**Two-legged suction-cup robot for washing glass facades**

**Who needs it and why**
- Facade cleaning firms wash glass that has no cradle or gondola. They want a climbing machine that walks over the panes and carries the washing tool, with its crew on the ground.

**What it must do**
- Carry a 2 kg tool on a standard ISO 9409-1-50-4-M6 face.
- Step sideways at least 900 mm between foot centres, on dry and on wet glass.
- Land on panes 900 mm wide and step over frames that stand 100 mm proud.
- Swing its free foot half a turn round the standing foot in 12 s or less.
- Weigh no more than 50 kg without its hose, so that two people can lift it.

**Safety**
- With the electricity off, it stays on the glass and keeps its pose.
- No single electrical fault may release a standing foot.
- A rope from a fall arrester on the roof hooks onto it.
- It withstands a 250 N pull from a snagged hose.

**What it connects to**
- The ground station gives 48 V at 15 A, compressed air at 6 bar, water at up to 6 bar, and two stop channels.
- All of it comes up one 2 inch hose with a 51 mm bore in its end cuff. The robot carries up to 10 m of it, at 0.7 kg/m.

**Environment**
- Outdoors in rain, wind and its own spray: IP54.

**Business**
- 20 a year. A premium product: safety and uptime come before cost.
- We are a small precision machine builder. No mould or die pays back at this volume, and two fitters assemble with ordinary hand tools.

## Design

**What a side step asks**

Gravity acts along the glass, so the hard case is a leg held out sideways, with the standing foot resisting the twist. I allow 18 kg for the free foot, its ankle and the tool, 12 kg for the links, and 7 kg of hose. In a 900 mm step that makes 18 × 9.81 × 0.9 + 12 × 9.81 × 0.45 + 7 × 9.81 × 0.4 = 239 Nm. A 1,000 mm step is estimated at 267 Nm and full stretch at 315 to 335 Nm. A snagged hose raises that to about 560 Nm.

**Five axes, because the feet change roles**

Distance, lift and the tilt of the free sole take three parallel axes: ankle, knee, ankle. Direction takes a swivel square to the glass at the standing foot. Since the feet take turns, each needs one, which makes five. With four axes, every second step could not be steered. A sixth adds weight and nothing that a flat pane needs.

Both links are 545 mm between axes. A 900 mm step with the foot lifted 150 mm spans 902 mm between the ankles, or 930 mm when the foot with the shorter ankle stands, so 450 mm links would not reach. These reach 1,090 mm and keep the knee bent by about 63° at the least there.

**Standing on three cups**

One large cup with the same area would be about 430 mm across, and a scratch under its single lip would lose everything. Four cups can rock on a pane that is not quite flat; three always sit. I take three 250 mm cups on a 202 mm radius, each rated 3,100 N at -75 kPa.

Tipping over the line between two cup centres takes 9,300 N × 101 mm = 940 Nm. Stretched straight out from the glass, the machine gives about 310 + 45 × 9.81 × 0.395 = 484 Nm. With the tool foot standing and the hose snagged, it is 330 + 45 × 9.81 × 0.31 + 250 × 1.22 = 772 Nm.

Against twist on wet glass, with a friction of 0.3, the foot holds 9,300 × 0.3 × 0.202 = 560 Nm. That also has to cover the weight, wind and a snag, so wet side steps are held under 650 mm, which ask about 180 Nm.

**One drive for every joint**

Five equal drives mean one set of spares and 100 alike a year. The knee needs only 155 Nm and carries the extra weight.

A planetary gear would need two or three stages for this ratio and make the joint longer. A size 32 strain wave set does 160 to 1 in one stage inside a 130 mm drum. The motor's 2.7 Nm gives 2.7 × 160 × 0.65 = 281 Nm, which is also the gear's permitted average, and 4.6 Nm gives a peak of 478 Nm. At 800 rpm the joint turns at 30°/s; ankles and swivels run at 20°/s.

One crossed roller bearing, 70 × 100 × 13, takes the tilting moment. At 562 Nm the load is roughly 2 × 562 / 0.084 = 13.4 kN, against a rating of 27.7 kN.

The weak joint is at the flexspline. Eight M5 screws on a 40 mm circle hold by friction only 8 × 12 kN × 0.15 × 20 mm = 288 Nm, well under the peak, so a diamond-coated shim goes under the flexspline. It has to reach a friction of 0.33 to match the brake's 640 Nm. At the output, eight M6 on a 60 mm circle hold about 610 Nm, with two dowels besides.

**Links side by side**

A forked knee supports its pin at both ends, but needs a second bearing and two cheeks, and stops the fold early. Here each drum has two halves with a link or an ankle's neck on each, offset 47 mm from the seam. The bare tubes pass 18 mm apart and the knee folds to 140°.

The links are 76.2 mm square 6061-T6 tube with a 3.2 mm wall. At the worst section 48 mm holes cut both flanges and about 11,000 mm³ of section modulus is left. Even 562 Nm gives only 51 MPa there, or 153 MPa with a notch factor of 3, against a yield of 240 MPa.

**Lines outside the joints**

Hollow joints would hide the lines, but the bus cable's plug is 19 mm across and the gear's shaft only 14 mm. So corrugated conduits bridge the lower ankle, the knee and the upper ankle. They can catch the wind, but can be changed without opening a gear. At the swivels the lines are wound round the socket as slack for ±180°; on the tool foot they are three preformed spirals, one inside the other.

Rain enters the link tubes through their access holes. Each tube therefore drains at its corners, and the drums are walled or sealed off from it.

**When the power goes**

Each motor shaft has a spring-applied 4 Nm brake, which is 640 Nm at the joint. The ejectors suck when unpowered and air keeps flowing, so a stop leaves the cups on and shuts the water. A foot's release valves get current only while all three vacuum switches of the other foot are made, through wiring and no controller. With both feet down, that alone would let one fault free one of them, so each release valve has a switch on both sides of its coil. Each switch has its own controller and 3.3 V supply; one obeys the lower link's control board, the other the upper link's.

A power cut can stop the ground station's air too. So a 50-litre bottle at 200 bar comes with the machine, stands by the ground station and is open during every climb. Its regulator is set to 5.5 bar, and a non-return valve in each supply lets the higher pressure through, so it cuts in by itself. I allow half an hour to fetch the machine down, which uses 6 × 22 × 30 = 3,960 litres, or 8 × 22 × 30 = 5,280 litres with the fourth cups. No climb starts with less than 120 bar in the bottle, which gives (120 - 6) × 50 = 5,700 litres.

**Making twenty a year**

Drums, hubs and arms are milled or turned from 6061 billet, clear anodised with their fits masked. The output flange, with its small, highly loaded threads, is 7075. The link boxes are bent sheet. Electronics boxes are printed in PA12 and painted to close the pores, with steel sleeves where screws would crush the plastic. Motors, gears, bearings, brakes, cups, ejectors and conduit fittings are bought.

**Assembly and service**

Each drive is built and run on the bench, held together by four of its twelve gear screws. The other eight fix it to a bulkhead in its housing. Feet are built and tested on glass. From the lower foot the machine then grows piece by piece: ankle drum, drive, output drum, link tube, knee drum, and on to the upper ankle. The tool foot follows ready built and is screwed on at its neck. The harness comes last, with its plugs on, through split glands.

For service, twelve screws free a cover and two of them jack it off its O-ring. The driver board is right beneath. With that off, both encoder magnets unscrew, and then the brake comes off its shaft.

**Check against the brief**

- **2 kg tool on the ISO face:** met, with four M6 on a 50 mm circle and a 31.5 mm recess; the tool is in every load above.
- **900 mm side step, dry:** met, 239 Nm, or about 252 Nm with the fourth cup, against 281 Nm rated. On dry glass the cups hold 9,300 × 0.5 × 0.202 = 939 Nm.
- **900 mm side step, wet:** missed. The limit is 650 mm. To cross a frame in the wet, both feet must turn a flat side of their triangle to it, where the cup rims reach 226 mm from the axis. Each foot needs a fourth cup on the same radius: 12,400 × 0.3 × 0.202 = 751 Nm is about three times what 900 mm asks, as now at 650 mm. It must be sprung, so that four do not rock, but between solid stops that take its full load, and costs a new hub, an ejector station of its own and some 3 kg in all.
- **900 mm panes:** met; the foot with its spray head fits a circle of about 740 mm.
- **100 mm frames:** met by the legs, with 150 mm of lift at a 900 mm step. The hanging loops are to be tested.
- **Half turn in 12 s:** met, 9 s at 20°/s, which leaves up to 3 s each for starting and stopping.
- **50 kg:** the design figure is 40 kg and the pieces add up to nearer 44 kg, or about 47 kg with the fourth cups but without the stops; to be weighed.
- **Hold without electricity:** the brakes hold 640 Nm against 562 Nm, or about 578 Nm with the fourth cup. The brakes, the shimmed screws and the cups are to be tested at that load, and so are the change to bottled air and the half hour allowed for fetching the machine down.
- **No single electrical fault frees a foot:** missed until the joints have solid stops, as one fault in the controller could wind a swivel until it tears the standing foot's air tube. The release valves are to be tested, fault by fault. To free a cup, the switches on both sides of its valve's coil must close, which takes two faults. While only one foot is on the glass, the interlock keeps current from its valves as well.
- **Roof rope:** it hooks onto a 500 kg swivel eye on each ankle. Whether the drum's 3 mm wall round the eye bears an arrested fall has to be worked out; if not, the wall must be thicker.
- **250 N snag:** to be tested. At full stretch it exceeds the drive's 478 Nm, so the drive stops and the brake takes over; the shimmed screws and the cups' grip on the glass have to bear it too.
- **Hose, air, water and stop channels:** the 51 mm tail fits the cuff, and each line has its way through it. The air flow at the far cups is to be tested, at the bottle's 5.5 bar too. The water valve has no pressure rating yet and must be bought for 6 bar.
- **15 A supply:** to be tested. Two fully loaded drives at about 7 A each and five brakes already use it, so the controller must share out speed.
- **IP54:** to be tested.
- **Wind:** not shown. Full stretch leaves 478 - 335 = 143 Nm for it and for speeding up; the wind speed this allows has to be worked out.
- **Ordinary hand tools:** missed at the rotor hub, whose 0.07 mm press fit needs an arbor press. Either the buyer agrees to one, or the fit must change.
- **Cost:** not costed.

A weak spot I accept:
- Full stretch is over the rated torque, so it is only passed through.

Three I do not accept:
- Two conduits bend to 121 and 122 mm where 120 mm is allowed. I have to measure them at the joints' limits and lengthen them if they bend tighter.
- There are no end stops; the controller keeps the ranges. A fault there could wind a swivel until it tears the standing foot's air tube, so each joint needs solid stops, trailing ones on the swivels. Their place and seat have to be worked out: the drive's peak and the weight together make 478 + 335 = 813 Nm, which is 12.5 kN at the drum's rim, where the walls are only 3 to 5 mm thick and glands and lines pass close by.
- If a cup fails under load, the other two resist little tipping across their own line. The rope is then the backup. With the fourth on its stops, at least 3,100 N × 202 mm = 626 Nm still resists tipping.

The fourth cups and the joints' stops are not in the model that follows yet. I hold back its release for both.

design.py (build123d, millimetres) builds the pieces and their assembly, and ends with product, the parts list, where each made piece names the folder of its shop programs. Its other words: bodies: what moves as one, the first standing still; joins: how the copies of a body hold; joints: a tree, each at 0 in the pose drawn; after: joints that move first; couples: gears, screws, belts and cables; cables: drawn only; order: each copy with the way it comes from, and how far; show: about six seconds of the product at work; stands: false if it is held, hung or bolted down; mounted: what a wall, door or bench holds; yearly: how many are made in a year; spec: the ratings, loads, sizes and flows of such a product; drives: what moves each axis; tools: tool points with their payload; unit: two parts of one bought reducer or screw. Part 1 of 4:

FILE: design.py
"""Five-axis biped that climbs glass facades on vacuum cups and carries a spray head."""
from collections import defaultdict, namedtuple
from math import acos, atan2, cos, degrees, hypot, radians, sin, sqrt, tan

from build123d import *


# ---------------------------------------------------------------- skeleton and pose
LINK = 545  # from axis to axis, both links
LOWER_ANKLE, UPPER_ANKLE = 395, 310  # from the cup lips to the tilt axis
OFFSET = 47  # from a drum's seam to the middle of its link or neck
HEIGHT = 950  # of the standing foot above the ground
LEAN, TILT_1, KNEE, TILT_2 = 7, 53, 50, 78
FOOT_1, FOOT_2 = 183, 90  # how the feet are turned
SWIVEL_RANGE, TILT_RANGE, KNEE_RANGE = 180, 110, 140
EDGE = 0.5  # lead-in on bores and spigots
SEAL_LEAD, CASE_LEAD, COVER_LEAD = 30, 2.5, 2  # angle and lengths of the cones that squeeze the O-rings of drive and cover on their way in
PLAY = 0.09  # of a turned pilot in its bore
FOAM, FOAM_FITTED = 3, 2  # closed-cell gaskets, free and between their stops
CORNER_CORD, CORNER_GROOVE = 1.5, 2  # an O-ring in the chamfer of a bore, squeezed by a fifth

# ---------------------------------------------------------------- drums, covers and links
DRUM, HALF, SEAM = 130, 119, 0.5  # diameter, length of each half, half the gap between them
DRUM_BORE, DRUM_MOUTH = 124, 110
MOTOR_END, OUTPUT_END = 112, 88  # where cover and cap sit
BULKHEAD, BULKHEAD_BORE = (15, 23), 91  # the drive is screwed to it
RIM = 98  # from here on the wall is thick for the cover's screws
WELL, OUTPUT_FACE, OUTPUT_BACK = 62, 64, 70  # floor, seat and back of the wall that the drive turns
OUTPUT_RIM, SCREW_RECESS = 82, 72  # round the recess for its screws that wall is thick, and keeps the open drum round when its link bends sideways
RIM_GROOVE, RIM_GROOVE_FLOOR, RIM_GROOVES = 19, WELL + 3, ((-15, 15), (65, 295))  # width, floor, angles from and to: they lighten it, and leave a spoke at each side of the link
COVER_PCD, COVER_SCREWS, COVER_PLUG, COVER_SKIN, COVER_RECESS = 118, 12, 6, 2, 103
O_RING, O_CORD, O_GROOVE = 107, 2, (107.2, 109.85)
CAP_EDGE, CAP_WALL, CAP_BOSS, CAP_SINK = 10, 2.5, 16, 5
TUBE, TUBE_WALL = 76.2, 3.175  # 3 inch square tube
SHOULDER, SPIGOT_L = 66, 28  # from a drum's axis to its tube, and on into it
SPIGOT, SPIGOT_R, HOLLOW, HOLLOW_R = 69.6, 6, (52, 62), 7  # its walls are thick where they have threads
SPIGOT_SCREWS = (-18, 0, 18)
DRAIN, HOLLOW_DRAINS, TUBE_DRAINS = 6, (71, 24), (97, 31.5)  # from the axis and from the middle: in each corner of a spigot's floor, and of the tube at the spigot's tip
BLEND = 10  # between a drum and what stands on it
EYE_LUG, EYE_SEAT = 32, 79
PORT_PAD, PORT_SEAT, PORT_Z, PORT_ANGLE = 58, 68, 62, 85  # where the upper ankle takes its hose
HOLE, HOLE_PITCH, HOLE_COUNT = 48, 60, 6
LINK_HOLES = [LINK / 2 + HOLE_PITCH * (k - (HOLE_COUNT - 1) / 2) for k in range(HOLE_COUNT)]
MAIN_PORT = LINK_HOLES[1]
FAR_PORTS, WATER_WAY = {"lower": (235, 320), "upper": (235, 395)}, 340  # in the far side of each link
FITTING, FITTING_SCREWS, FITTING_T, FITTING_D, FITTING_BORE, FITTING_L, FITTING_LINER = 58, 46, 4, 58, 44, 30, 8
TAIL_D, TAIL_BORE, TAIL_T, TAIL_L, TAIL_BEAD, TAIL_PIN_Z = 51, 44, 5, 50, (53, 44), 15  # the umbilical hangs on a tail for 2 inch hose
TAIL_SEAL, TAIL_WAYS = (-5, 11.5), {"supply": (-12, 5), "lower air": (10, -10), "water": (10, 0), "upper air": (10, 10)}  # the insert that shuts the hose, and its holes
SUPPLY, BUS, AIR = 10, 8, 6  # cables and tubes
MAIN_HOSE, CUFF_ENDS, BAND_ENDS = 65, (10, 52), (21, 41)  # its cuff and clamp
HOOD_START, HOOD_TOP, HOOD_SKIRT, SHEET, BEND_R = 70, 86, 36, 0.91, 2  # the flat box on each link
HOOD_IN = TUBE / 2 + 0.05
HOOD_EARS, EAR_Y, EAR_R = (112, LINK / 2, LINK - 112), 30, 6
WIRE_WAYS, WIRE_WAY = (160, LINK - 160), 36  # from the tube up into the box
NECK, NECK_R, NECK_BORE, NECK_BORE_R = 82, 8, SPIGOT + 0.1, SPIGOT_R
EXTENSION = LOWER_ANKLE - UPPER_ANKLE
EXTENSION_ROOM, EXTENSION_FLOOR, EXTENSION_PORT = 62, 4, 29
GLAND, AIR_GLAND = 20, 16  # their holes, one line in each; the bus plug, 19 across its corners, passes every hole on its cable's way
GLAND_PLATE, GLAND_SCREWS = (52, 26, 10.5), 38  # on the necks they are flanged, for no spanner turns between drum and socket
KNEE_WAY, KNEE_WAY_Y = 22, 12

# ---------------------------------------------------------------- the drive, z = 0 under the circular spline
GEAR_Z = -6  # of that face, from the seam
RATIO, EFFICIENCY, MOTOR_RATED, MOTOR_PEAK = 160, 0.65, 2.7, 4.6  # the motor gives the gear's average of 281 N m, and the driver's current limit keeps the peak within its 484
CASE, REGISTER, REGISTER_GAP = 120, 5.9, 0.2  # gear case and motor case nearly meet round the circular spline, with an O-ring between the three
CASE_PILOT, CASE_RING, CASE_GROOVE = CASE - 0.18, 117, (16, 18.65)  # an O-ring seals it in its housing
SPLINE, SPLINE_W, SPLINE_PCD, SPLINE_SCREWS, TEETH_D = 110, 14, 100, 12, 81.28  # strain wave cup set, size 32
FLEX_END, FLEX_BOSS, FLEX_BOSS_T, FLEX_BORE, FLEX_PCD, FLEX_SCREWS = -23.8, 52, 6.8, 26, 40, 8
WAVE_HUB, WAVE_TOP = 31.4, 20.2
DISC_D, DISC_T, DISC_SINK, DISC_RELIEF, DISC_PCD, DISC_SCREWS, WASHER_T, SHIM = 78, 4, 3.2, 0.7, 62, 12, 3, 0.15
CLAMP_GAP = 0.2  # under clamp disc and retainer, so that their screws bear on the roller bearing's rings, which may be 0.1 narrow
ROLLER_D, ROLLER_OD, ROLLER_W, ROLLER_PITCH, ROLLER = 70, 100, 13, 84.2, 4.9  # crossed roller bearing
ROLLER_TOP = FLEX_END - DISC_T
ROLLER_END = ROLLER_TOP - ROLLER_W
DISC_END = ROLLER_TOP - DISC_SINK
CASE_BORE, CASE_END = 90, ROLLER_END - 4
SEAL_D, SEAL_OD, SEAL_W = 80, 95, 8
RETAINER_END, RETAINER_PCD, RETAINER_SCREWS = CASE_END - 9, 110, 12
FLANGE_END, FLANGE_TOP, FLANGE_RECESS, FLANGE_WELL, OUTPUT_PCD, OUTPUT_SCREWS = -OUTPUT_FACE - GEAR_Z, -19, (48, 17), (30, 25), 60, 8
BALL_D, BALL_OD, BALL_W, BALL_LIP = 17, 30, 7, 26  # 6903
FRONT_BALL, REAR_BALL, BALL_BOSS, BALL_SEAT, JOURNAL = 23, 56.5, 39, BALL_OD - 0.005, BALL_D + 0.006  # K7 and k5
END_FLOAT = 0.1  # behind the rear bearing
STATOR, STATOR_BORE, STACK, WINDING, STATOR_Z, ROTOR_BORE, AIR_GAP = 85, 63, 26, 5.5, 25, 51, 0.6
STATOR_RIM, SLOTS, POLES = 2.2, 18, 20
MOTOR_CASE, MOTOR_FLANGE, MOTOR_FLOOR, MOTOR_TOP = 90, BULKHEAD[0] - GEAR_Z, (15.5, 18.5), 68
SHIELD_FLOOR, BRAKE_Z, SHIELD_TOP, SHIELD_SCREW_Z, STANDOFF_PCD = 60, 65.5, 70, 63, 79
LEAD_R, MOTOR_NOTCH, BRAKE_NOTCH = 35, (200, 12), (345, 10)  # angle and width of the notches that keep the leads inside the case's outline
SHAFT, SHAFT_ENDS, SHAFT_BORE, SHAFT_MOUTH = 14, (-3, 85.5), 5.3, (10, 3.5)
HUB_SEAT, HUB_GRIP, HUB_WEB, HUB_CUP = 20, 0.07, (32, 42), 46
ROTOR_SEAT = ROTOR_BORE - 0.1  # pressed on its shaft, the hub swells 0.03, which leaves 0.07 for the adhesive
KEY, KEY_L, KEY_DEPTH, KEY_Z = 5, 12, 3, (10, 72)  # DIN 6885 A
CLIP_GROOVE, CLIP_W = 13.4, 1.1  # DIN 471
BRAKE, BRAKE_L, BRAKE_HUB_L, BRAKE_PCD, BRAKE_SINK = 71, 21, 13, 64, 2
NUT_Z, NUT_D, NUT_FLATS, NUT_RELIEF = BRAKE_Z + BRAKE_HUB_L, 19, 28.575, 2  # M14 x 1, from 1 1/8 inch hexagon bar; it holds the brake's keyed hub and carries the ring magnet, and has thread locker
ROD, ROD_ENDS, ROD_STUD, BUSH, BUSH_L = 4, (-29, 86.5), 3, 5.5, 4  # the rod takes the output's angle up to the driver board
STANDOFF, PCB, DRIVER_D = 22, 1.6, 90
DRIVER_Z = SHIELD_TOP + STANDOFF
MAGNET_RING, MAGNET_TRACK, MAGNET_TOP = (25, 16, 2), 10.2, DRIVER_Z - 1.8  # 32 poles of 2 mm, 0.7 under their chip
MAGNET, MAGNET_T, MAGNET_Z = 6, 2.5, 87  # a solid disc, 1.4 under its chip, gives 50 mT of the 35 to 70 that the chip needs
HOLDER_FLATS, HOLDER_ENDS = 7.938, (82.5, 89)  # 5/16 inch hexagon bar; it is screwed onto the rod's shoulder
PLUG_HIGH = 17.6  # a mated Micro-Fit plug; its wires have 11 more under the cover
DRIVER_PLUGS = {"in": (0, 33), "out": (20, -27), "motor": (-34, 0), "hall": (12, -36), "brake": (38, 0)}

# ---------------------------------------------------------------- feet, z = 0 on the glass
CUP, CUP_BACK, CUP_BOSS, CUP_TOP, CUP_SPACING = 250, 212, 36, 34, 350
CUP_R = CUP_SPACING / sqrt(3)
CUP_STROKE, CUP_TREAD = 7, (24, 2, 1.5)  # the ring that a cup lands on has grooves that drain the water: count, width, depth
HUB_CLEAR = 20  # the swivel drive stands inside the hub, whose cover clears the glass by 13 once the cups are sucked down
FOOT_SEAM = HUB_CLEAR + HALF
NECK_TOP = UPPER_ANKLE - SHOULDER - FOOT_SEAM
HUB_CORNERS, HUB_HEX = 144, (26, 98)  # one hexagon hub serves both feet
HUB_RELIEFS = ((DRUM_BORE, 24, 36), (DRUM_BORE, 48, 80), (116, 80, 92), (DRUM_BORE, 92, RIM))  # diameter, from, to: two bands stay for the pads' threads
PAD_Z, PAD_SCREWS = 75, (40, 44)  # each flat of the hub has the same four threads
ARM_ANGLES, BOX_ANGLE, TOOL_ANGLE, EJECTOR_ANGLE = (0, 120, 240), 60, 180, 300
ARM_T, ARM_LOW, ARM_HIGH, ARM_TIP, ARM_END, ARM_KNEE = 24, 42, 112, 66, 216, 186
FLANGE_W, FLANGE_T, WINDOW_R = 56, 10, 6
ARM_WINDOWS = ([(84, 51), (122, 51), (122, 83), (84, 99)], [(130, 51), (172, 51), (172, 63.5), (130, 80)])
ARM_SLOT, ARM_SLOTS = 10, ((87, 121, 76), (131, 169, 57))  # down into the windows: from, to, floor
STEM, STEM_PITCH, STEM_COLLAR, STEM_FLATS, STEM_ENDS, STEM_BORE = 16, 1.5, 28, 24, (16, 77), 5  # threads and bore
STEM_PILOT, STEM_PILOT_L, STEM_RELIEF, STEM_NUT = 16.5, 1.3, 3, 8  # the pilot under the collar centres the seal within 0.1
BONDED_SEALS = {6: (6.7, 8.25, 11, 1, 0.15), 16: (16.7, 19.33, 24, 1.5, 0.22)}  # lip, ring inside, outside, thickness, lip's rise
COLLAR_Z = CUP_TOP + BONDED_SEALS[STEM][3]
G18, G18_PITCH = 9.73, 0.907  # ISO 228 G1/8
FOOT_BOX, TOOL_BOX, BOX_WALL, BOX_FLOOR, LID_T = (60, 80, 40), (146, 98, 42), 2.5, 3, 5
BOX_LIP, BOX_LIP_T, RIM_STOP, BOX_WAY, BOX_SEAL = 2, 5, 1.2, 20, 32  # the seats of their gaskets
SLEEVE, SLEEVE_BORE, SLEEVE_L, SLEEVE_FLANGE = 9.5, 6.2, BOX_FLOOR + 0.25, (12, 1)  # bonded into the boxes' floors, they take the screws' force off the plastic
IO_BOARD, IO_HOLES, IO_Z, IO_WAY = (52, 62), (42, 24), 12, 20
IO_PLUGS = {"in": (14, -24), "out": (-14, -24), "valves": (-20, 0), "tool": (21, 0)}
GLAND_Z, GROMMET_Z, GROMMET = 19, 24, 16
EJECTOR, EJECTOR_THREADS = (54, 72, 30), (-18, 18)
POST, POST_T, POST_Z = (20, 170), 6.35, -28  # the upright bar guards the upper swivel's spiral; on its spacers it stands at radius 120, outside the spiral at its widest
MAST_T, MAST_LOW, MAST_HIGH, MAST_END = 12, 100, 128, 328
MAST_ARCH = ([(82, 80), (120, 136), (138, 136), (192, MAST_LOW)], [(200, MAST_HIGH), (146, 164), (106, 164), (75, ARM_HIGH)])
TOOL_R, TOOL_Z, TOOL_D, TOOL_PCD, TOOL_RECESS = 277, 72, 63, 50, 31.5  # ISO 9409-1-50-4-M6
HEAD = (135, 72, 44)  # the blue block, a hood that is open toward the glass
HEAD_WALL, HEAD_ROOF, HEAD_RIB, HEAD_CORNER, GALLERY_Z, NOZZLES = 2, 4, (16, 24), 7, -10, (-36, 0, 36)
TOOL_BOX_R, SPACERS, SPACER_L, VALVE_SCREWS = 256, (220, 318), 25, 24
CONTROL_BOARD, CONTROL_HOLES, CONTROL_Z = (140, 60), (128, 48), 8
DOME, DOME_WALL, DOME_FOOT, DOME_EAR, DOME_SCREWS = (282, 74, 43), 2, 5, 5, (292, 40)  # a sealed cover over that board, inside the link's box
CONTROL_PLUGS = {"in": (-52, -14), "ankle": (-52, 14), "knee": (52, 12), "next": (52, -14)}
SUPPLY_PLUG, SUPPLY_PEG = (-59, 0), (-62, 0)  # it lies flat, with its mouth at the edge

PITCH = {3: 0.5, 4: 0.7, 5: 0.8, 6: 1, 12: 1.75, 14: 1, 16: 1.5, 20: 1.5, G18: G18_PITCH}
UP = (Align.CENTER, Align.CENTER, Align.MIN)
DOWN = (Align.CENTER, Align.CENTER, Align.MAX)

# ---------------------------------------------------------------- features
# kind: through, blind, tap, tap through, ream, ream through; head: a counterbore's diameter and depth; sink: a countersink's diameter
Holes = namedtuple("Holes", "face spots d depth kind head sink", defaults=("through", None, None))
# outline: (diameter, z) all round the section; grooves: (diameter at the floor, from z, to z, "out" or "in")
Turned = namedtuple("Turned", "outline grooves", defaults=((),))


def ring(pcd, count, start=0):
    return [(pcd / 2 * cos(radians(start + 360 * k / count)), pcd / 2 * sin(radians(start + 360 * k / count))) for k in range(count)]


def corners(x, y, at=(0, 0)):
    return [(at[0] + a * x / 2, at[1] + b * y / 2) for a, b in ((1, 1), (-1, 1), (-1, -1), (1, -1))]


def top(z):
    return Plane.XY.offset(z)


def under(z):
    return Plane((0, 0, z), x_dir=(1, 0, 0), z_dir=(0, 0, -1))


def side(angle, reach, z=0):
    """A face that looks away from the z axis; its y is z."""
    out = Vector(cos(radians(angle)), sin(radians(angle)), 0)
    return Plane(out * reach + Vector(0, 0, z), x_dir=(-out.Y, out.X, 0), z_dir=out)


def drill(*groups):
    for h in groups:
        with Locations(*[h.face.location * Pos(*spot) for spot in h.spots]):
            Cylinder(h.d / 2, h.depth, align=DOWN, mode=Mode.SUBTRACT)
            if h.kind == "tap":
                Cylinder(round(h.d - PITCH[h.d], 1) / 2, h.depth + 3 * PITCH[h.d], align=DOWN, mode=Mode.SUBTRACT)
            if h.kind == "ream":
                Cylinder(round(h.d - 0.2, 1) / 2, h.depth + 1, align=DOWN, mode=Mode.SUBTRACT)
            if h.head:
                Cylinder(h.head[0] / 2, h.head[1], align=DOWN, mode=Mode.SUBTRACT)
            if h.sink:
                Cone(h.d / 2, h.sink / 2, (h.sink - h.d) / 2, align=DOWN, mode=Mode.SUBTRACT)


def broken(outline, edge=EDGE):
    """The outline as (radius, z), anticlockwise, with a chamfer on each square outer corner."""
    points = [Vector(d / 2, z) for d, z in outline]
    if sum(a.cross(b).Z for a, b in zip(points, points[1:] + points[:1])) < 0:
        points.reverse()
    out = []
    for a, b, c in zip(points[-1:] + points[:-1], points, points[1:] + points[:1]):
        u, v = (b - a).normalized(), (c - b).normalized()
        size = min(edge, (b - a).length / 3, (c - b).length / 3)
        out += [b - u * size, b + v * size] if b.X > 0 and u.cross(v).Z > 0.99 and size > 0.15 else [b]
    return [(p.X, p.Y) for p in out]


def section(turned, edge=EDGE):
    with BuildSketch(Plane.XZ) as half:
        Polygon(*broken(turned.outline, edge), align=None)
        for d, low, high, where in turned.grooves:
            with Locations((d / 2, low)):
                Rectangle(d / 2, high - low, align=(Align.MIN if where == "out" else Align.MAX, Align.MIN), mode=Mode.SUBTRACT)
    return half.sketch


def bore(steps):
    """The half section of a stepped bore, from its (diameter, z) corners."""
    with BuildSketch(Plane.XZ) as half:
        Polygon((0, steps[0][1]), *[(d / 2, z) for d, z in steps], (0, steps[-1][1]), align=None)
    return half.sketch


def turned_piece(turned, holes=(), edge=EDGE):
    with BuildPart() as piece:
        revolve(section(turned, edge), Axis.Z)
        drill(*holes)
    return piece.part


def sleeve(outer, inner, low, high):
    return Turned([(inner, low), (outer, low), (outer, high), (inner, high)])


def square(size, radius, plane):
    with BuildSketch(plane) as face:
        RectangleRounded(size, size, radius)
    return face.sketch


def hollow(plane):
    """A spigot's inside; the walls with the threads lie along the plane's x."""
    with BuildSketch(plane) as face:
        RectangleRounded(*HOLLOW, HOLLOW_R)
    return face.sketch


def lead_in(d, length):
    """The mouth of the cone before a bore that an O-ring enters."""
    return d + 2 * length * tan(radians(SEAL_LEAD))


def hexagon_piece(flats, turned, holes=()):
    """Turned from hexagon bar."""
    with BuildPart() as piece:
        revolve(section(turned, 0.3), Axis.Z)
        with BuildSketch():
            RegularPolygon(flats / 2, 6, major_radius=False)
        extrude(amount=max(z for _, z in turned.outline), mode=Mode.INTERSECT)
        drill(*holes)
    return piece.part


def lug(width, reach, angle=0, z=0):
    """The drum's circle with a block on it, blended in."""
    with BuildSketch(top(z)) as face:
        Circle(DRUM / 2)
        Rectangle(reach, width, align=(Align.MIN, Align.CENTER), rotation=angle)
        fillet([v for v in face.vertices() if abs(hypot(v.X, v.Y) - DRUM / 2) < 0.01 and v.X * cos(radians(angle)) + v.Y * sin(radians(angle)) > 40], BLEND)
    return face.sketch


# ---------------------------------------------------------------- made pieces of the drive
SPLINE_SPOTS = ring(SPLINE_PCD, SPLINE_SCREWS)
SHORT_SPOTS = SPLINE_SPOTS[::3]  # these four hold the drive together on the bench
LONG_SPOTS = [spot for spot in SPLINE_SPOTS if spot not in SHORT_SPOTS]  # these also hold it in its housing
FLEX_SPOTS, DISC_SPOTS = ring(FLEX_PCD, FLEX_SCREWS), ring(DISC_PCD, DISC_SCREWS)
RETAINER_SPOTS = ring(RETAINER_PCD, RETAINER_SCREWS, 15)
OUTPUT_SPOTS, OUTPUT_DOWEL = ring(OUTPUT_PCD, OUTPUT_SCREWS, 22.5), ring(OUTPUT_PCD, 2)
STANDOFF_SPOTS, BRAKE_SPOTS = ring(STANDOFF_PCD, 3, 30), ring(BRAKE_PCD, 3, 30)
SHIELD_FACES = [side(a, MOTOR_CASE / 2, SHIELD_SCREW_Z) for a in (0, 120, 240)]
COVER_SPOTS = ring(COVER_PCD, COVER_SCREWS, 15)

SPLINE_SEAT, SKIRT, VEE, CASE_FACE = SPLINE + 0.02, REGISTER + REGISTER_GAP, 1.9, CASE_END + CLAMP_GAP
CASE_VEE = CORNER_GROOVE - CLAMP_GAP
GEAR_CASE = Turned([(CASE_PILOT, REGISTER), (SPLINE_SEAT + 2 * VEE, REGISTER), (SPLINE_SEAT, REGISTER - VEE), (SPLINE_SEAT, 0), (CASE_BORE, 0), (CASE_BORE, ROLLER_TOP), (ROLLER_OD, ROLLER_TOP),
                    (ROLLER_OD, CASE_FACE + CASE_VEE), (ROLLER_OD + 2 * CASE_VEE, CASE_FACE), (CASE_PILOT, CASE_FACE)], [(SPLINE, -26, -3, "out"), (98, -23, -17, "out")])
GEAR_CASE_HOLES = [Holes(top(0), SPLINE_SPOTS, 5, 12.5, "tap"), Holes(under(CASE_FACE), RETAINER_SPOTS, 4, 8.5, "tap")]
RETAINER = Turned([(CASE_BORE, ROLLER_END), (ROLLER_OD - PLAY, ROLLER_END), (ROLLER_OD - PLAY, CASE_END), (CASE_PILOT, CASE_END), (CASE_PILOT, RETAINER_END), (SEAL_OD, RETAINER_END),
                   (SEAL_OD, RETAINER_END + SEAL_W), (CASE_BORE, RETAINER_END + SEAL_W)])
RETAINER_HOLES = [Holes(under(RETAINER_END), RETAINER_SPOTS, 4.5, CASE_END - RETAINER_END, head=(7.5, 4.4))]
FLEX_SEAT, DISC_TOP, DISC_BORE, DISC_STEP = FLEX_END - SHIM, FLEX_END - DISC_RELIEF, FLEX_BOSS + 0.2, DISC_END - CLAMP_GAP
OUTPUT_FLANGE = Turned([(0, FLANGE_TOP), (FLEX_BORE - 0.02, FLANGE_TOP), (FLEX_BORE - 0.02, FLEX_SEAT), (FLEX_BOSS, FLEX_SEAT), (FLEX_BOSS, DISC_STEP), (ROLLER_D, DISC_STEP), (ROLLER_D, ROLLER_END),
                        (SEAL_D, ROLLER_END), (SEAL_D, FLANGE_END), (FLANGE_RECESS[0], FLANGE_END), (FLANGE_RECESS[0], FLANGE_END + FLANGE_RECESS[1]),
                        (FLANGE_WELL[0], FLANGE_END + FLANGE_RECESS[1]), (FLANGE_WELL[0], FLANGE_END + FLANGE_WELL[1]), (0, FLANGE_END + FLANGE_WELL[1])])
OUTPUT_FLANGE_HOLES = [Holes(top(FLEX_SEAT), FLEX_SPOTS, 5, 11.5, "tap"), Holes(top(DISC_STEP), DISC_SPOTS, 3, 8, "tap"), Holes(top(FLANGE_TOP), [(0, 0)], ROD + 0.03, FLANGE_TOP - ROD_ENDS[0], "ream"),
                       Holes(under(FLANGE_END), OUTPUT_SPOTS, 6, 12, "tap"), Holes(under(FLANGE_END), OUTPUT_DOWEL, 5.98, 10.5, "ream")]
CLAMP_DISC = Turned([(DISC_BORE, DISC_TOP), (DISC_D, DISC_TOP), (DISC_D, ROLLER_TOP), (ROLLER_D - 0.2, ROLLER_TOP), (ROLLER_D - 0.2, DISC_END), (DISC_BORE, DISC_END)])
CLAMP_DISC_HOLES = [Holes(top(DISC_TOP), DISC_SPOTS, 3.4, DISC_TOP - DISC_END, head=(6, 3.2))]
WASHER_TOP = FLEX_END + FLEX_BOSS_T + WASHER_T
SPLINE_WASHER = sleeve(FLEX_BOSS, FLEX_BORE + 1, WASHER_TOP - WASHER_T, WASHER_TOP)
SPLINE_WASHER_HOLES = [Holes(top(WASHER_TOP), FLEX_SPOTS, 5.5, WASHER_T)]
STATOR_SEAT, WINDING_ROOM, WAVE_ROOM, FRONT_TOP = STATOR + 0.05, STATOR - 2.4, WAVE_HUB + 1.6, FRONT_BALL + BALL_W
MOTOR_SHELL = Turned([(SPLINE_SEAT, SKIRT + VEE), (SPLINE_SEAT + 2 * VEE, SKIRT), (CASE_PILOT, SKIRT), (CASE_PILOT, MOTOR_FLANGE), (MOTOR_CASE, MOTOR_FLANGE), (MOTOR_CASE, MOTOR_TOP), (STATOR_SEAT, MOTOR_TOP),
                      (STATOR_SEAT, STATOR_Z), (WINDING_ROOM, STATOR_Z), (WINDING_ROOM, MOTOR_FLOOR[1]), (BALL_BOSS, MOTOR_FLOOR[1]), (BALL_BOSS, FRONT_TOP), (BALL_SEAT, FRONT_TOP), (BALL_SEAT, FRONT_BALL),
                      (BALL_LIP, FRONT_BALL), (BALL_LIP, FRONT_BALL - 1.5), (WAVE_ROOM, FRONT_BALL - 1.5), (WAVE_ROOM, MOTOR_FLOOR[0]), (84, MOTOR_FLOOR[0]), (84, SPLINE_W), (SPLINE_SEAT, SPLINE_W)],
                     [(CASE_RING, *CASE_GROOVE, "out")])
MOTOR_SHELL_HOLES = [Holes(under(SPLINE_W), SPLINE_SPOTS, 5.5, MOTOR_FLANGE - SPLINE_W), *[Holes(face, [(0, 0)], 3.2, (MOTOR_CASE - STATOR) / 2 + 0.5, sink=6.8) for face in SHIELD_FACES]]
SHIELD_PILOT, REAR_TOP = STATOR_SEAT - PLAY, REAR_BALL + BALL_W + END_FLOAT
SHIELD = Turned([(BALL_SEAT, REAR_BALL), (BALL_BOSS, REAR_BALL), (BALL_BOSS, SHIELD_FLOOR), (SHIELD_PILOT, SHIELD_FLOOR), (SHIELD_PILOT, MOTOR_TOP), (MOTOR_CASE, MOTOR_TOP), (MOTOR_CASE, SHIELD_TOP),
                 (BRAKE + 2, SHIELD_TOP), (BRAKE + 2, BRAKE_Z), (BALL_LIP, BRAKE_Z), (BALL_LIP, REAR_TOP), (BALL_SEAT, REAR_TOP)])
SHIELD_HOLES = [Holes(top(SHIELD_TOP), STANDOFF_SPOTS, 3, SHIELD_TOP - SHIELD_FLOOR, "tap through"), Holes(top(BRAKE_Z), BRAKE_SPOTS, 3, BRAKE_Z - SHIELD_FLOOR, "tap through"),
                *[Holes(face.offset((SHIELD_PILOT - MOTOR_CASE) / 2), [(0, 0)], 3, 7, "tap") for face in SHIELD_FACES]]
ROTOR_SHAFT = Turned([(SHAFT_BORE, SHAFT_ENDS[0]), (SHAFT - 0.01, SHAFT_ENDS[0]), (SHAFT - 0.01, WAVE_TOP), (JOURNAL, WAVE_TOP), (JOURNAL, FRONT_TOP), (22, FRONT_TOP), (22, HUB_WEB[0]),
                      (HUB_SEAT + HUB_GRIP, HUB_WEB[0]), (HUB_SEAT + HUB_GRIP, REAR_BALL), (JOURNAL, REAR_BALL), (JOURNAL, BRAKE_Z), (SHAFT - 0.01, BRAKE_Z), (SHAFT - 0.01, SHAFT_ENDS[1]),
                      (SHAFT_MOUTH[0], SHAFT_ENDS[1]), (SHAFT_MOUTH[0], SHAFT_ENDS[1] - SHAFT_MOUTH[1]), (SHAFT_BORE, SHAFT_ENDS[1] - SHAFT_MOUTH[1])], [(CLIP_GROOVE, -CLIP_W, 0, "out")])
SHAFT_THREAD = SHAFT_ENDS[1], NUT_Z + 0.5
ROTOR_SHAFT_HOLES = [Holes(top(SHAFT_ENDS[1]), [(0, 0)], BUSH, SHAFT_MOUTH[1] + BUSH_L + 1, "ream")]
ROTOR_ENDS = STATOR_Z - 2, STATOR_Z + STACK + 2
ROTOR_HUB = Turned([(HUB_SEAT, HUB_WEB[0]), (HUB_CUP, HUB_WEB[0]), (HUB_CUP, ROTOR_ENDS[0] - 2), (ROTOR_BORE + 4, ROTOR_ENDS[0] - 2), (ROTOR_BORE + 4, ROTOR_ENDS[0]), (ROTOR_SEAT, ROTOR_ENDS[0]),
                    (ROTOR_SEAT, ROTOR_ENDS[1]), (HUB_CUP, ROTOR_ENDS[1]), (HUB_CUP, HUB_WEB[1]), (HUB_SEAT, HUB_WEB[1])])
# Both encoder magnets unscrew with their holders; then the brake comes off its shaft, and the motor off the gear.
RING_Z, RING_SEAT = MAGNET_TOP - MAGNET_RING[2], MAGNET_RING[0] + 0.1
NUT_FLANGE, NUT_CORNERS = (RING_Z - 1, MAGNET_TOP - 0.6), 32
RING_NUT = Turned([(SHAFT + 0.3, NUT_Z), (NUT_D, NUT_Z), (NUT_D, NUT_FLANGE[0]), (NUT_CORNERS, NUT_FLANGE[0]), (NUT_CORNERS, NUT_FLANGE[1]), (RING_SEAT, NUT_FLANGE[1]), (RING_SEAT, RING_Z), (SHAFT, RING_Z),
                   (SHAFT, NUT_Z + NUT_RELIEF), (SHAFT + 0.3, NUT_Z + NUT_RELIEF)])
ENCODER_ROD = Turned([(0, ROD_ENDS[0]), (ROD, ROD_ENDS[0]), (ROD, HOLDER_ENDS[0]), (ROD_STUD, HOLDER_ENDS[0]), (ROD_STUD, ROD_ENDS[1]), (0, ROD_ENDS[1])], [(ROD_STUD - 0.7, HOLDER_ENDS[0], HOLDER_ENDS[0] + 1.1, "out")])
ROD_THREAD = ROD_ENDS[1], ENCODER_ROD.grooves[0][2]
MAGNET_HOLDER = sleeve(1.2 * HOLDER_FLATS, 0, *HOLDER_ENDS)
MAGNET_HOLDER_HOLES = [Holes(top(HOLDER_ENDS[1]), [(0, 0)], ROD_STUD, HOLDER_ENDS[1] - HOLDER_ENDS[0], "tap through", head=(MAGNET + 0.1, HOLDER_ENDS[1] - MAGNET_Z))]
END_COVER = Turned([(0, HALF), (DRUM, HALF), (DRUM, MOTOR_END), (DRUM_MOUTH - 2 * PLAY, MOTOR_END), (DRUM_MOUTH - 2 * PLAY, MOTOR_END - COVER_PLUG), (COVER_RECESS, MOTOR_END - COVER_PLUG),
                    (COVER_RECESS, HALF - COVER_SKIN), (0, HALF - COVER_SKIN)], [(O_RING, *O_GROOVE, "out")])
# Two of the cover's own screws, turned into the threads, jack it out of its O-ring's grip
END_COVER_HOLES = [Holes(top(HALF), COVER_SPOTS, 4.5, HALF - MOTOR_END, head=(7.5, 4.4)), Holes(top(HALF), ring(COVER_PCD, 2), 4, HALF - MOTOR_END, "tap through")]


def make_gear_case():
    return turned_piece(GEAR_CASE, GEAR_CASE_HOLES)


def make_seal_retainer():
    return turned_piece(RETAINER, RETAINER_HOLES)


def make_output_flange():
    return turned_piece(OUTPUT_FLANGE, OUTPUT_FLANGE_HOLES)


def make_clamp_disc():
    return turned_piece(CLAMP_DISC, CLAMP_DISC_HOLES)


def make_spline_washer():
    return turned_piece(SPLINE_WASHER, SPLINE_WASHER_HOLES)


def make_motor_case():
    return turned_piece(MOTOR_SHELL, MOTOR_SHELL_HOLES)


def lead_notch(angle, width):
    """A round-ended notch, open to the rim."""
    with BuildSketch() as notch:
        with PolarLocations(LEAD_R + width, 1, angle):
            SlotOverall(2 * width, width)
    return notch.sketch


def make_bearing_shield():
    with BuildPart() as shield:
        revolve(section(SHIELD), Axis.Z)
        extrude(lead_notch(*MOTOR_NOTCH), SHIELD_TOP, mode=Mode.SUBTRACT)
        drill(*SHIELD_HOLES)
    return shield.part


def keyways():
    """For the wave generator and the brake; P9."""
    with BuildSketch(side(90, SHAFT / 2)) as slots:
        with Locations(*[(0, z) for z in KEY_Z]):
            SlotOverall(KEY_L, KEY - 0.02, rotation=90)
    return slots.sketch


def make_rotor_shaft():
    with BuildPart() as shaft:
        revolve(section(ROTOR_SHAFT), Axis.Z)
        extrude(keyways(), -KEY_DEPTH, mode=Mode.SUBTRACT)
        drill(*ROTOR_SHAFT_HOLES)
    return shaft.part


def make_rotor_hub():
    return turned_piece(ROTOR_HUB)


def make_encoder_rod():
    return turned_piece(ENCODER_ROD, edge=0.3)


def make_ring_nut():
    return hexagon_piece(NUT_FLATS, RING_NUT)


def make_magnet_holder():
    return hexagon_piece(HOLDER_FLATS, MAGNET_HOLDER, MAGNET_HOLDER_HOLES)


def make_driver_board():
    with BuildPart() as board:
        Cylinder(DRIVER_D / 2, PCB, align=UP)
        for notch in (MOTOR_NOTCH, BRAKE_NOTCH):
            extrude(lead_notch(*notch), PCB, mode=Mode.SUBTRACT)
        drill(Holes(top(PCB), STANDOFF_SPOTS, 3.2, PCB))
    return board.part


def make_end_cover():
    return turned_piece(END_COVER, END_COVER_HOLES)


# ---------------------------------------------------------------- drums and links
CASE_MOUTH, COVER_MOUTH = [(lead_in(CASE, CASE_LEAD), SEAM), (CASE, SEAM + CASE_LEAD)], [(DRUM_MOUTH, MOTOR_END - COVER_LEAD), (lead_in(DRUM_MOUTH, COVER_LEAD), MOTOR_END)]
MOTOR_ROOM = [*CASE_MOUTH, (CASE, BULKHEAD[0]), (BULKHEAD_BORE + 2 * EDGE, BULKHEAD[0]), (BULKHEAD_BORE, BULKHEAD[0] + EDGE), (BULKHEAD_BORE, BULKHEAD[1]),
              (DRUM_BORE, BULKHEAD[1]), (DRUM_BORE, RIM), (DRUM_MOUTH, RIM), *COVER_MOUTH]
BULKHEAD_HOLES = [Holes(under(BULKHEAD[0]), LONG_SPOTS, 5.5, BULKHEAD[1] - BULKHEAD[0]), Holes(under(BULKHEAD[0]), SHORT_SPOTS, 10, BULKHEAD[1] - BULKHEAD[0])]
COVER_THREADS = Holes(top(MOTOR_END), COVER_SPOTS, 4, 10.5, "tap")
MOTOR_HOLES = [*BULKHEAD_HOLES, COVER_THREADS]
SEAT = SEAL_D + PLAY
OUTPUT_WELL = [(DRUM_BORE + 2 * EDGE, SEAM), (DRUM_BORE, SEAM + EDGE), (DRUM_BORE, WELL), (SEAT + 2 * EDGE, WELL), (SEAT, WELL + EDGE), (SEAT, OUTPUT_FACE)]
CAP_ROOM = [(SCREW_RECESS, OUTPUT_BACK), (SCREW_RECESS, OUTPUT_RIM), (DRUM_BORE, OUTPUT_RIM), (DRUM_BORE, OUTPUT_END - EDGE), (DRUM_BORE + 2 * EDGE, OUTPUT_END)]
OUTPUT_HOLES = [Holes(top(OUTPUT_BACK), OUTPUT_SPOTS, 6.6, OUTPUT_BACK - OUTPUT_FACE), Holes(top(OUTPUT_BACK), OUTPUT_DOWEL, 6.03, OUTPUT_BACK - OUTPUT_FACE, "ream through")]
CAP_THREAD = Holes(top(OUTPUT_BACK), [(0, 0)], 5, OUTPUT_BACK - OUTPUT_FACE, "tap through")
SPIGOT_MID, (SPIGOT_WALL, THIN_WALL) = SHOULDER + SPIGOT_L / 2, [(SPIGOT - size) / 2 for size in HOLLOW]
SPIGOT_THREADS = [Holes(side(a, SPIGOT / 2, OFFSET), [(-SPIGOT_MID * sin(radians(a)), z) for z in SPIGOT_SCREWS], 6, SPIGOT_WALL + 2, "tap through") for a in (90, 270)]
SPIGOT_WAYS = [Holes(face, [(SPIGOT_MID, 0)], d + 0.5, THIN_WALL) for face, d in ((top(OFFSET + SPIGOT / 2), GLAND), (under(OFFSET - SPIGOT / 2), AIR_GLAND))]  # the glands' collars line them
SPIGOT_DRAINS = [Holes(side(a, SPIGOT / 2, OFFSET), [(-HOLLOW_DRAINS[0] * sin(radians(a)), s * HOLLOW_DRAINS[1]) for s in (1, -1)], DRAIN, SPIGOT_WALL + 1) for a in (90, 270)]
HOLLOW_FLOOR = {"ankle": 65, "knee": HOLLOW_DRAINS[0] - DRAIN / 2, "output": 65}  # a wall shuts knee and output drums off from their open tubes
WINDOW_FLOOR = 53  # an ankle drum opens into its closed neck
KNEE_WALL = side(0, HOLLOW_FLOOR["knee"], OFFSET)
KNEE_HOLE = Holes(KNEE_WALL, [(-KNEE_WAY_Y, 0)], KNEE_WAY, 13)
EYE_THREAD = Holes(side(180, EYE_SEAT, OFFSET), [(0, 0)], 12, EYE_SEAT - DRUM_BORE / 2 + 1, "tap through")
PORT_FACE = side(PORT_ANGLE, PORT_SEAT, PORT_Z)
FITTING_SPOTS = corners(FITTING_SCREWS, FITTING_SCREWS)
PORT_HOLES = [Holes(PORT_FACE, [(0, 0)], HOLE, 13), Holes(PORT_FACE, FITTING_SPOTS, 3, 6, "tap")]


def spigot(face):
    """The square plug that goes into a tube or neck, standing on that face."""
    with BuildPart(mode=Mode.PRIVATE) as plug:
        extrude(square(SPIGOT, SPIGOT_R, face), SPIGOT_L)
        chamfer(plug.faces().sort_by(Axis(face.origin, face.z_dir))[-1].edges(), 2 * EDGE)
    return plug.part


def drum(end, floor, rooms, holes, lugs=(), window=False):
    """Half a joint drum, z = 0 at the seam, with its stub along x."""
    with BuildPart() as half:
        with Locations((0, 0, SEAM)):
            Cylinder(DRUM / 2, end - SEAM, align=UP)
        for width, reach, angle, z in ((TUBE, SHOULDER, 0, OFFSET), *lugs):
            extrude(lug(width, reach, angle, z), width / 2, both=True)
        add(spigot(side(0, SHOULDER, OFFSET)))
        extrude(hollow(side(0, floor, OFFSET)), SHOULDER + SPIGOT_L - floor, mode=Mode.SUBTRACT)
        if window:
            extrude(square(HOLLOW[0], HOLLOW_R, side(0, WINDOW_FLOOR, OFFSET)), floor - WINDOW_FLOOR, mode=Mode.SUBTRACT)
        for room in rooms:
            revolve(bore(room), Axis.Z, mode=Mode.SUBTRACT)
        drill(*SPIGOT_THREADS, *holes)
    return half.part


EYE_BLOCK, PORT_BLOCK = (EYE_LUG, EYE_SEAT, 180, OFFSET), (PORT_PAD, PORT_SEAT, PORT_ANGLE, PORT_Z)


def make_knee_drum():
    return drum(MOTOR_END, HOLLOW_FLOOR["knee"], [MOTOR_ROOM], [*MOTOR_HOLES, KNEE_HOLE, *SPIGOT_DRAINS])


def make_lower_ankle_drum():
    return drum(MOTOR_END, HOLLOW_FLOOR["ankle"], [MOTOR_ROOM], [*MOTOR_HOLES, EYE_THREAD], [EYE_BLOCK], window=True)


def make_upper_ankle_drum():
    return drum(MOTOR_END, HOLLOW_FLOOR["ankle"], [MOTOR_ROOM], [*MOTOR_HOLES, EYE_THREAD, *SPIGOT_WAYS, *PORT_HOLES], [EYE_BLOCK, PORT_BLOCK], window=True)


def rim_groove(start, end):
    with BuildSketch(top(RIM_GROOVE_FLOOR)) as groove:
        with BuildLine(mode=Mode.PRIVATE):
            middle = CenterArc((0, 0), (DRUM_BORE - RIM_GROOVE) / 2, start, end - start)
        SlotArc(middle, RIM_GROOVE)
    return groove.sketch


def make_output_drum():
    with BuildPart() as half:
        add(drum(OUTPUT_END, HOLLOW_FLOOR["output"], [OUTPUT_WELL, CAP_ROOM], [*OUTPUT_HOLES, CAP_THREAD, *SPIGOT_DRAINS]))
        for angles in RIM_GROOVES:
            extrude(rim_groove(*angles), OUTPUT_RIM - RIM_GROOVE_FLOOR, mode=Mode.SUBTRACT)
    return half.part


def make_drum_cap():
    with BuildPart() as cap:
        with Locations((0, 0, OUTPUT_END)):
            Cylinder(DRUM / 2, HALF - OUTPUT_END, align=UP)
        fillet(cap.edges().group_by(Axis.Z)[-1], CAP_EDGE)
        with Locations((0, 0, OUTPUT_END)):  # pilot in the drum's bore
            Cylinder(DRUM_BORE / 2 - 0.3, 5, align=DOWN)
        chamfer(cap.edges().group_by(Axis.Z)[0], EDGE)
        with BuildPart(mode=Mode.SUBTRACT) as room:
            revolve(bore([(DRUM_BORE - 2 * CAP_WALL, OUTPUT_BACK), (DRUM_BORE - 2 * CAP_WALL, OUTPUT_END + 2), (DRUM - 2 * CAP_WALL, OUTPUT_END + 5), (DRUM - 2 * CAP_WALL, HALF - CAP_WALL)]), Axis.Z)
            fillet(room.edges().filter_by(GeomType.CIRCLE).group_by(Axis.Z)[-1], CAP_EDGE - CAP_WALL)
        with Locations((0, 0, OUTPUT_BACK)):  # boss for its one screw
            Cylinder(CAP_BOSS / 2, HALF - OUTPUT_BACK, align=UP)
        sunk = HALF - CAP_SINK
        revolve(bore([(5.5, OUTPUT_BACK), (5.5, sunk - 2.85), (11.2, sunk), (11.2, HALF)]), Axis.Z, mode=Mode.SUBTRACT)
    return cap.part


def tube_holes(link):
    """The link's x runs from axis to axis; its box lies toward -y, its row of holes toward +z."""
    near, far, outer, inner = top(TUBE / 2), under(-TUBE / 2), side(270, TUBE / 2), side(90, TUBE / 2)
    screws = [(x, z) for x in (SPIGOT_MID, LINK - SPIGOT_MID) for z in SPIGOT_SCREWS]
    # Rain and spray come in by the row of holes, and leave by the lowest corner in any attitude. What drains into the link's box leaves by its open corners.
    drains = [(end, s * z) for x, z in (HOLLOW_DRAINS, TUBE_DRAINS) for end in (x, LINK - x) for s in (1, -1)]
    return [Holes(near, [(x, 0) for x in LINK_HOLES], HOLE, TUBE_WALL),
            Holes(near, [(x, -EAR_Y) for x in HOOD_EARS], 3, TUBE_WALL, "tap through"),
            *[Holes(near, corners(FITTING_SCREWS, FITTING_SCREWS, (MAIN_PORT, 0)), 4, TUBE_WALL, "tap through")] * (link == "lower"),
            Holes(far, [(x, 0) for x in FAR_PORTS[link]], HOLE, TUBE_WALL), *[Holes(far, [(WATER_WAY, 0)], WIRE_WAY, TUBE_WALL)] * (link == "upper"),
            Holes(far, [(x, EAR_Y) for x in HOOD_EARS] + [s for x in FAR_PORTS[link] for s in corners(FITTING_SCREWS, FITTING_SCREWS, (x, 0))], 3, TUBE_WALL, "tap through"),
            Holes(outer, screws, 6.4, TUBE_WALL), Holes(outer, drains, DRAIN, TUBE_WALL), Holes(outer, [(x, 0) for x in WIRE_WAYS], WIRE_WAY, TUBE_WALL),
            Holes(outer, corners(*CONTROL_HOLES, (LINK / 2, 0)) + corners(*DOME_SCREWS, (LINK / 2, 0)), 3, TUBE_WALL, "tap through"),
            Holes(inner, [(-x, z) for x, z in screws], 6.4, TUBE_WALL), Holes(inner, [(-x, z) for x, z in drains], DRAIN, TUBE_WALL)]


def link_tube(link):
    with BuildPart() as tube:
        with BuildSketch(Plane.YZ.offset(SHOULDER)):
            Rectangle(TUBE, TUBE)
            Rectangle(TUBE - 2 * TUBE_WALL, TUBE - 2 * TUBE_WALL, mode=Mode.SUBTRACT)
        extrude(amount=LINK - 2 * SHOULDER)
        drill(*tube_holes(link))
    return tube.part


def make_lower_link_tube():
    return link_tube("lower")


def make_upper_link_tube():
    return link_tube("upper")


TAIL_BLANK, TAIL_PILOT, TAIL_PIN = 80, HOLE - 0.4, 50
HOSE_TAIL = Turned([(TAIL_BORE, -TUBE_WALL), (TAIL_PILOT, -TUBE_WALL), (TAIL_PILOT, 0), (TAIL_BLANK, 0), (TAIL_BLANK, TAIL_T), (TAIL_BEAD[0], TAIL_T), (TAIL_BEAD[0], TAIL_L - 3), (TAIL_D - 1, TAIL_L),
                    (TAIL_BORE, TAIL_L)], [(TAIL_D, TAIL_T + 2, TAIL_BEAD[1], "out")])
# The pin across it takes the eye of the mesh grip that carries the cable and the tubes.
HOSE_TAIL_HOLES = [Holes(top(TAIL_T), FITTING_SPOTS, 4.5, TAIL_T), Holes(side(90, TAIL_D / 2, TAIL_PIN_Z), [(0, 0)], 5.98, TAIL_D, "ream through")]


def make_hose_tail():
    with BuildPart() as tail:
        revolve(section(HOSE_TAIL), Axis.Z)
        extrude(square(FITTING, 5, top(-TUBE_WALL)), TAIL_L + TUBE_WALL, mode=Mode.INTERSECT)
        drill(*HOSE_TAIL_HOLES)
    return tail.part


HOOD_HALF, HOOD_WIDE, HOOD_CORNER, HOOD_GAP, HOOD_RELIEF, EAR_HOLE = LINK / 2 - HOOD_START, HOOD_IN + SHEET, BEND_R + SHEET, 0.5, 1, 3.6
# the way it looks, its outer face, half its bend's length, half its own length, its height
HOOD_WALLS = [*[(angle, HOOD_WIDE, HOOD_HALF - HOOD_CORNER, HOOD_HALF, HOOD_TOP - HOOD_SKIRT) for angle in (90, 270)],
              *[(angle, HOOD_HALF, HOOD_WIDE - HOOD_CORNER, HOOD_IN - HOOD_GAP, HOOD_TOP - TUBE / 2 - HOOD_GAP) for angle in (0, 180)]]


def make_link_box():
    """Bent from one sheet; its flat top lies on z = 0 and its walls rise toward the tube."""
    corner = HOOD_CORNER
    with BuildPart() as box:
        Box(2 * (HOOD_HALF - corner), 2 * (HOOD_WIDE - corner), SHEET, align=UP)
        for angle, reach, along, span, high in HOOD_WALLS:
            with BuildSketch(side(angle - 90, 0)):  # the bend
                with Locations((reach - corner, corner)):
                    Circle(corner)
                    Circle(BEND_R, mode=Mode.SUBTRACT)
                    Rectangle(corner, corner, align=(Align.MIN, Align.MAX), mode=Mode.INTERSECT)
            extrude(amount=along, both=True)
            with BuildSketch(side(angle, reach)):  # the wall
                with Locations((0, corner)):
                    Rectangle(2 * along, HOOD_RELIEF, align=(Align.CENTER, Align.MIN))
                with Locations((0, corner + HOOD_RELIEF)):
                    Rectangle(2 * span, high - corner - HOOD_RELIEF, align=(Align.CENTER, Align.MIN))
                if angle % 180:
                    with Locations(*[(x - LINK / 2, HOOD_TOP - EAR_Y) for x in HOOD_EARS]):
                        Circle(EAR_R)
                        Rectangle(2 * EAR_R, HOOD_SKIRT - EAR_Y, align=(Align.CENTER, Align.MAX))
                        Circle(EAR_HOLE / 2, mode=Mode.SUBTRACT)
            extrude(amount=-SHEET)
    return box.part


def dome_outline(inset):
    with BuildSketch() as outline:
        RectangleRounded(DOME[0] - 2 * inset, DOME[1] - 2 * inset, 9 - inset)
    return outline.sketch

def make_board_cover():
    with BuildPart() as cover:
        extrude(dome_outline(0), DOME[2])
        fillet(cover.edges().group_by(Axis.Z)[-1], 3)
        with BuildSketch():  # the ears
            RectangleRounded(DOME_SCREWS[0] + 10, DOME_SCREWS[1] + 10, 4)
        extrude(amount=DOME_EAR)
        extrude(dome_outline(DOME_FOOT), DOME_EAR, mode=Mode.SUBTRACT)
        extrude(Pos(0, 0, DOME_EAR) * dome_outline(DOME_WALL), DOME[2] - DOME_WALL - DOME_EAR, mode=Mode.SUBTRACT)
        extrude(dome_outline(RIM_STOP), FOAM_FITTED, mode=Mode.SUBTRACT)  # the rim round the gasket is its stop
        drill(Holes(top(DOME_EAR), corners(*DOME_SCREWS), 3.6, DOME_EAR))
    return cover.part


def make_board_cover_gasket():
    with BuildPart() as gasket:
        extrude(dome_outline(RIM_STOP + 0.3) - dome_outline(DOME_FOOT), FOAM)
    return gasket.part


def make_control_board():
    with BuildPart() as board:
        Box(*CONTROL_BOARD, PCB, align=UP)
        drill(Holes(top(PCB), corners(*CONTROL_HOLES), 3.2, PCB), Holes(top(PCB), [SUPPLY_PEG], 3, PCB))
    return board.part


# ---------------------------------------------------------------- ankle necks, z = 0 at the swivel's seam
NECK_MID, NECK_WALL = NECK_TOP - SPIGOT_L / 2, (NECK - NECK_BORE) / 2
SOCKET_BELL = Turned([(DRUM_BORE, SEAM), (DRUM, SEAM), (DRUM, OUTPUT_BACK - 3), (DRUM - 6, OUTPUT_BACK), (0, OUTPUT_BACK), (0, OUTPUT_FACE), (SEAT, OUTPUT_FACE), (SEAT, WELL), (DRUM_BORE, WELL)])


def neck_screws(z):
    return [Holes(side(a, NECK / 2, z), [(x, 0) for x in SPIGOT_SCREWS], 6.4, NECK_WALL, sink=13.5) for a in (90, 270)]  # the cones take up all play


GLAND_FACES = {GLAND: side(0, NECK / 2, NECK_MID), AIR_GLAND: side(180, NECK / 2, NECK_MID)}
GLAND_SPOTS = ring(GLAND_SCREWS, 2)
SOCKET_HOLES = [*OUTPUT_HOLES, *neck_screws(NECK_MID), *[Holes(face, [(0, 0)], d, NECK_WALL) for d, face in GLAND_FACES.items()], *[Holes(face, GLAND_SPOTS, 4, NECK_WALL, "tap through") for face in GLAND_FACES.values()]]
EXTENSION_TOP, EXTENSION_FACE = NECK_TOP + EXTENSION, side(0, NECK / 2, NECK_TOP + EXTENSION_PORT)
EXTENSION_HOLES = [*neck_screws(NECK_MID + EXTENSION), *[Holes(face.offset((SPIGOT - NECK) / 2), [(0, 0)], d + 0.5, THIN_WALL) for d, face in GLAND_FACES.items()],
                   *[Holes(side(a, SPIGOT / 2, NECK_MID), [(x, 0) for x in SPIGOT_SCREWS], 6, SPIGOT_WALL + 2, "tap through") for a in (90, 270)],
                   Holes(EXTENSION_FACE, [(0, 0)], HOLE, 11), Holes(EXTENSION_FACE, FITTING_SPOTS, 3, 6, "tap")]


def mouth(piece):
    """The edges of a neck's square opening."""
    return piece.faces().sort_by(Axis.Z)[-1].inner_wires()[0].edges()


def make_swivel_socket():
    with BuildPart() as socket:
        revolve(section(SOCKET_BELL), Axis.Z)
        extrude(square(NECK, NECK_R, top(OUTPUT_BACK)), NECK_TOP - OUTPUT_BACK)
        extrude(square(NECK_BORE, NECK_BORE_R, top(OUTPUT_BACK)), NECK_TOP - OUTPUT_BACK, mode=Mode.SUBTRACT)
        chamfer(mouth(socket), CORNER_GROOVE)
        drill(*SOCKET_HOLES)
    return socket.part


def make_neck_extension():
    with BuildPart() as neck:
        extrude(square(NECK, NECK_R, top(NECK_TOP)), EXTENSION)
        add(spigot(under(NECK_TOP)))
        extrude(square(NECK_BORE, NECK_BORE_R, top(EXTENSION_TOP)), -SPIGOT_L - 1, mode=Mode.SUBTRACT)
        extrude(square(EXTENSION_ROOM, BLEND, top(EXTENSION_TOP)), EXTENSION_FLOOR - EXTENSION, mode=Mode.SUBTRACT)
        extrude(hollow(top(EXTENSION_TOP).rotated((0, 0, 90))), -EXTENSION - SPIGOT_L, mode=Mode.SUBTRACT)
        chamfer(mouth(neck), CORNER_GROOVE)
        drill(*EXTENSION_HOLES)
    return neck.part


# ---------------------------------------------------------------- feet
PAD_SPOTS = corners(*PAD_SCREWS)
HUB_ROUND = DRUM - 0.4
HUB_BLANK = Turned([*CASE_MOUTH[::-1], (HUB_ROUND, SEAM), (HUB_ROUND, HUB_HEX[0]), (HUB_CORNERS, HUB_HEX[0]), (HUB_CORNERS, HUB_HEX[1]), (HUB_ROUND, HUB_HEX[1]), (HUB_ROUND, MOTOR_END), *COVER_MOUTH[::-1],
                    (DRUM_MOUTH, BULKHEAD[1]), (BULKHEAD_BORE, BULKHEAD[1]), (BULKHEAD_BORE, BULKHEAD[0]), (CASE, BULKHEAD[0])], [(*relief, "in") for relief in HUB_RELIEFS])
HUB_FLATS = {a: side(-a, DRUM / 2, FOOT_SEAM - PAD_Z) for a in range(0, 360, 60)}  # the hub's z points at the glass
HUB_HOLES = [*MOTOR_HOLES, *[Holes(flat, PAD_SPOTS, 6, 15.5, "tap through") for flat in HUB_FLATS.values()],
             *[Holes(HUB_FLATS[a], [(0, -22)], 5.98, 6.5, "ream") for a in (*ARM_ANGLES, TOOL_ANGLE)], Holes(HUB_FLATS[BOX_ANGLE], [(0, 0)], BOX_WAY, 5.5)]
ROOT, ROOT_FACE = DRUM / 2 + FLANGE_T, side(180, -DRUM / 2, PAD_Z)
ROOT_HOLES = [Holes(ROOT_FACE, PAD_SPOTS, 6.6, FLANGE_T), Holes(ROOT_FACE, [(0, 22)], 6.03, 6.5, "ream")]
ARM_HOLES = [*ROOT_HOLES, Holes(under(ARM_LOW), [(CUP_R, 0)], STEM + 0.1, ARM_TIP - ARM_LOW, "ream through")]
MAST_HOLES = [*ROOT_HOLES, Holes(top(MAST_HIGH), [(TOOL_R + x, 0) for x, _ in ring(TOOL_PCD, 2)], 6.6, MAST_HIGH - MAST_LOW), Holes(top(MAST_HIGH), [(x, 0) for x in SPACERS], 6, 12, "tap"),
              Holes(side(90, MAST_T / 2, (MAST_LOW + MAST_HIGH) / 2), [(-TOOL_R + x, 0) for x, _ in ring(VALVE_SCREWS, 2)], 4, 7, "tap")]
PILOT_Z = COLLAR_Z - STEM_PILOT_L
STEM_BLANK = Turned([(STEM_BORE, STEM_ENDS[0]), (STEM - 2, STEM_ENDS[0]), (STEM, STEM_ENDS[0] + 1), (STEM, PILOT_Z), (STEM_PILOT, PILOT_Z), (STEM_PILOT, COLLAR_Z), (STEM_COLLAR, COLLAR_Z), (STEM_COLLAR, ARM_LOW),
                     (STEM, ARM_LOW), (STEM, STEM_ENDS[1] - 1), (STEM - 2, STEM_ENDS[1]), (STEM_BORE, STEM_ENDS[1])], [(STEM - 2.3, PILOT_Z - STEM_RELIEF, PILOT_Z, "out")])
STEM_THREADS = [(STEM_ENDS[0], PILOT_Z - STEM_RELIEF), (STEM_ENDS[1], ARM_TIP - 4)]  # M16 x 1.5
STEM_HOLES = [Holes(top(STEM_ENDS[1]), [(0, 0)], G18, 8, "tap")]


def make_foot_hub():
    with BuildPart() as hub:
        revolve(section(HUB_BLANK), Axis.Z)
        with BuildSketch():
            RegularPolygon(DRUM / 2, 6, major_radius=False, rotation=30)
        extrude(amount=MOTOR_END, mode=Mode.INTERSECT)
        drill(*HUB_HOLES)
    return hub.part


def arm_outline():
    with BuildSketch() as web:
        Polygon((DRUM / 2, ARM_LOW), (ARM_END, ARM_LOW), (ARM_END, ARM_TIP), (ARM_KNEE, ARM_TIP), (ROOT, ARM_HIGH), (DRUM / 2, ARM_HIGH), align=None)
        fillet([v for v in web.vertices() if abs(v.X - ARM_KNEE) < 0.01], BLEND)
        for points in ARM_WINDOWS:
            with BuildSketch(mode=Mode.SUBTRACT) as window:
                Polygon(*points, align=None)
                fillet(window.vertices(), WINDOW_R)
    return web.sketch
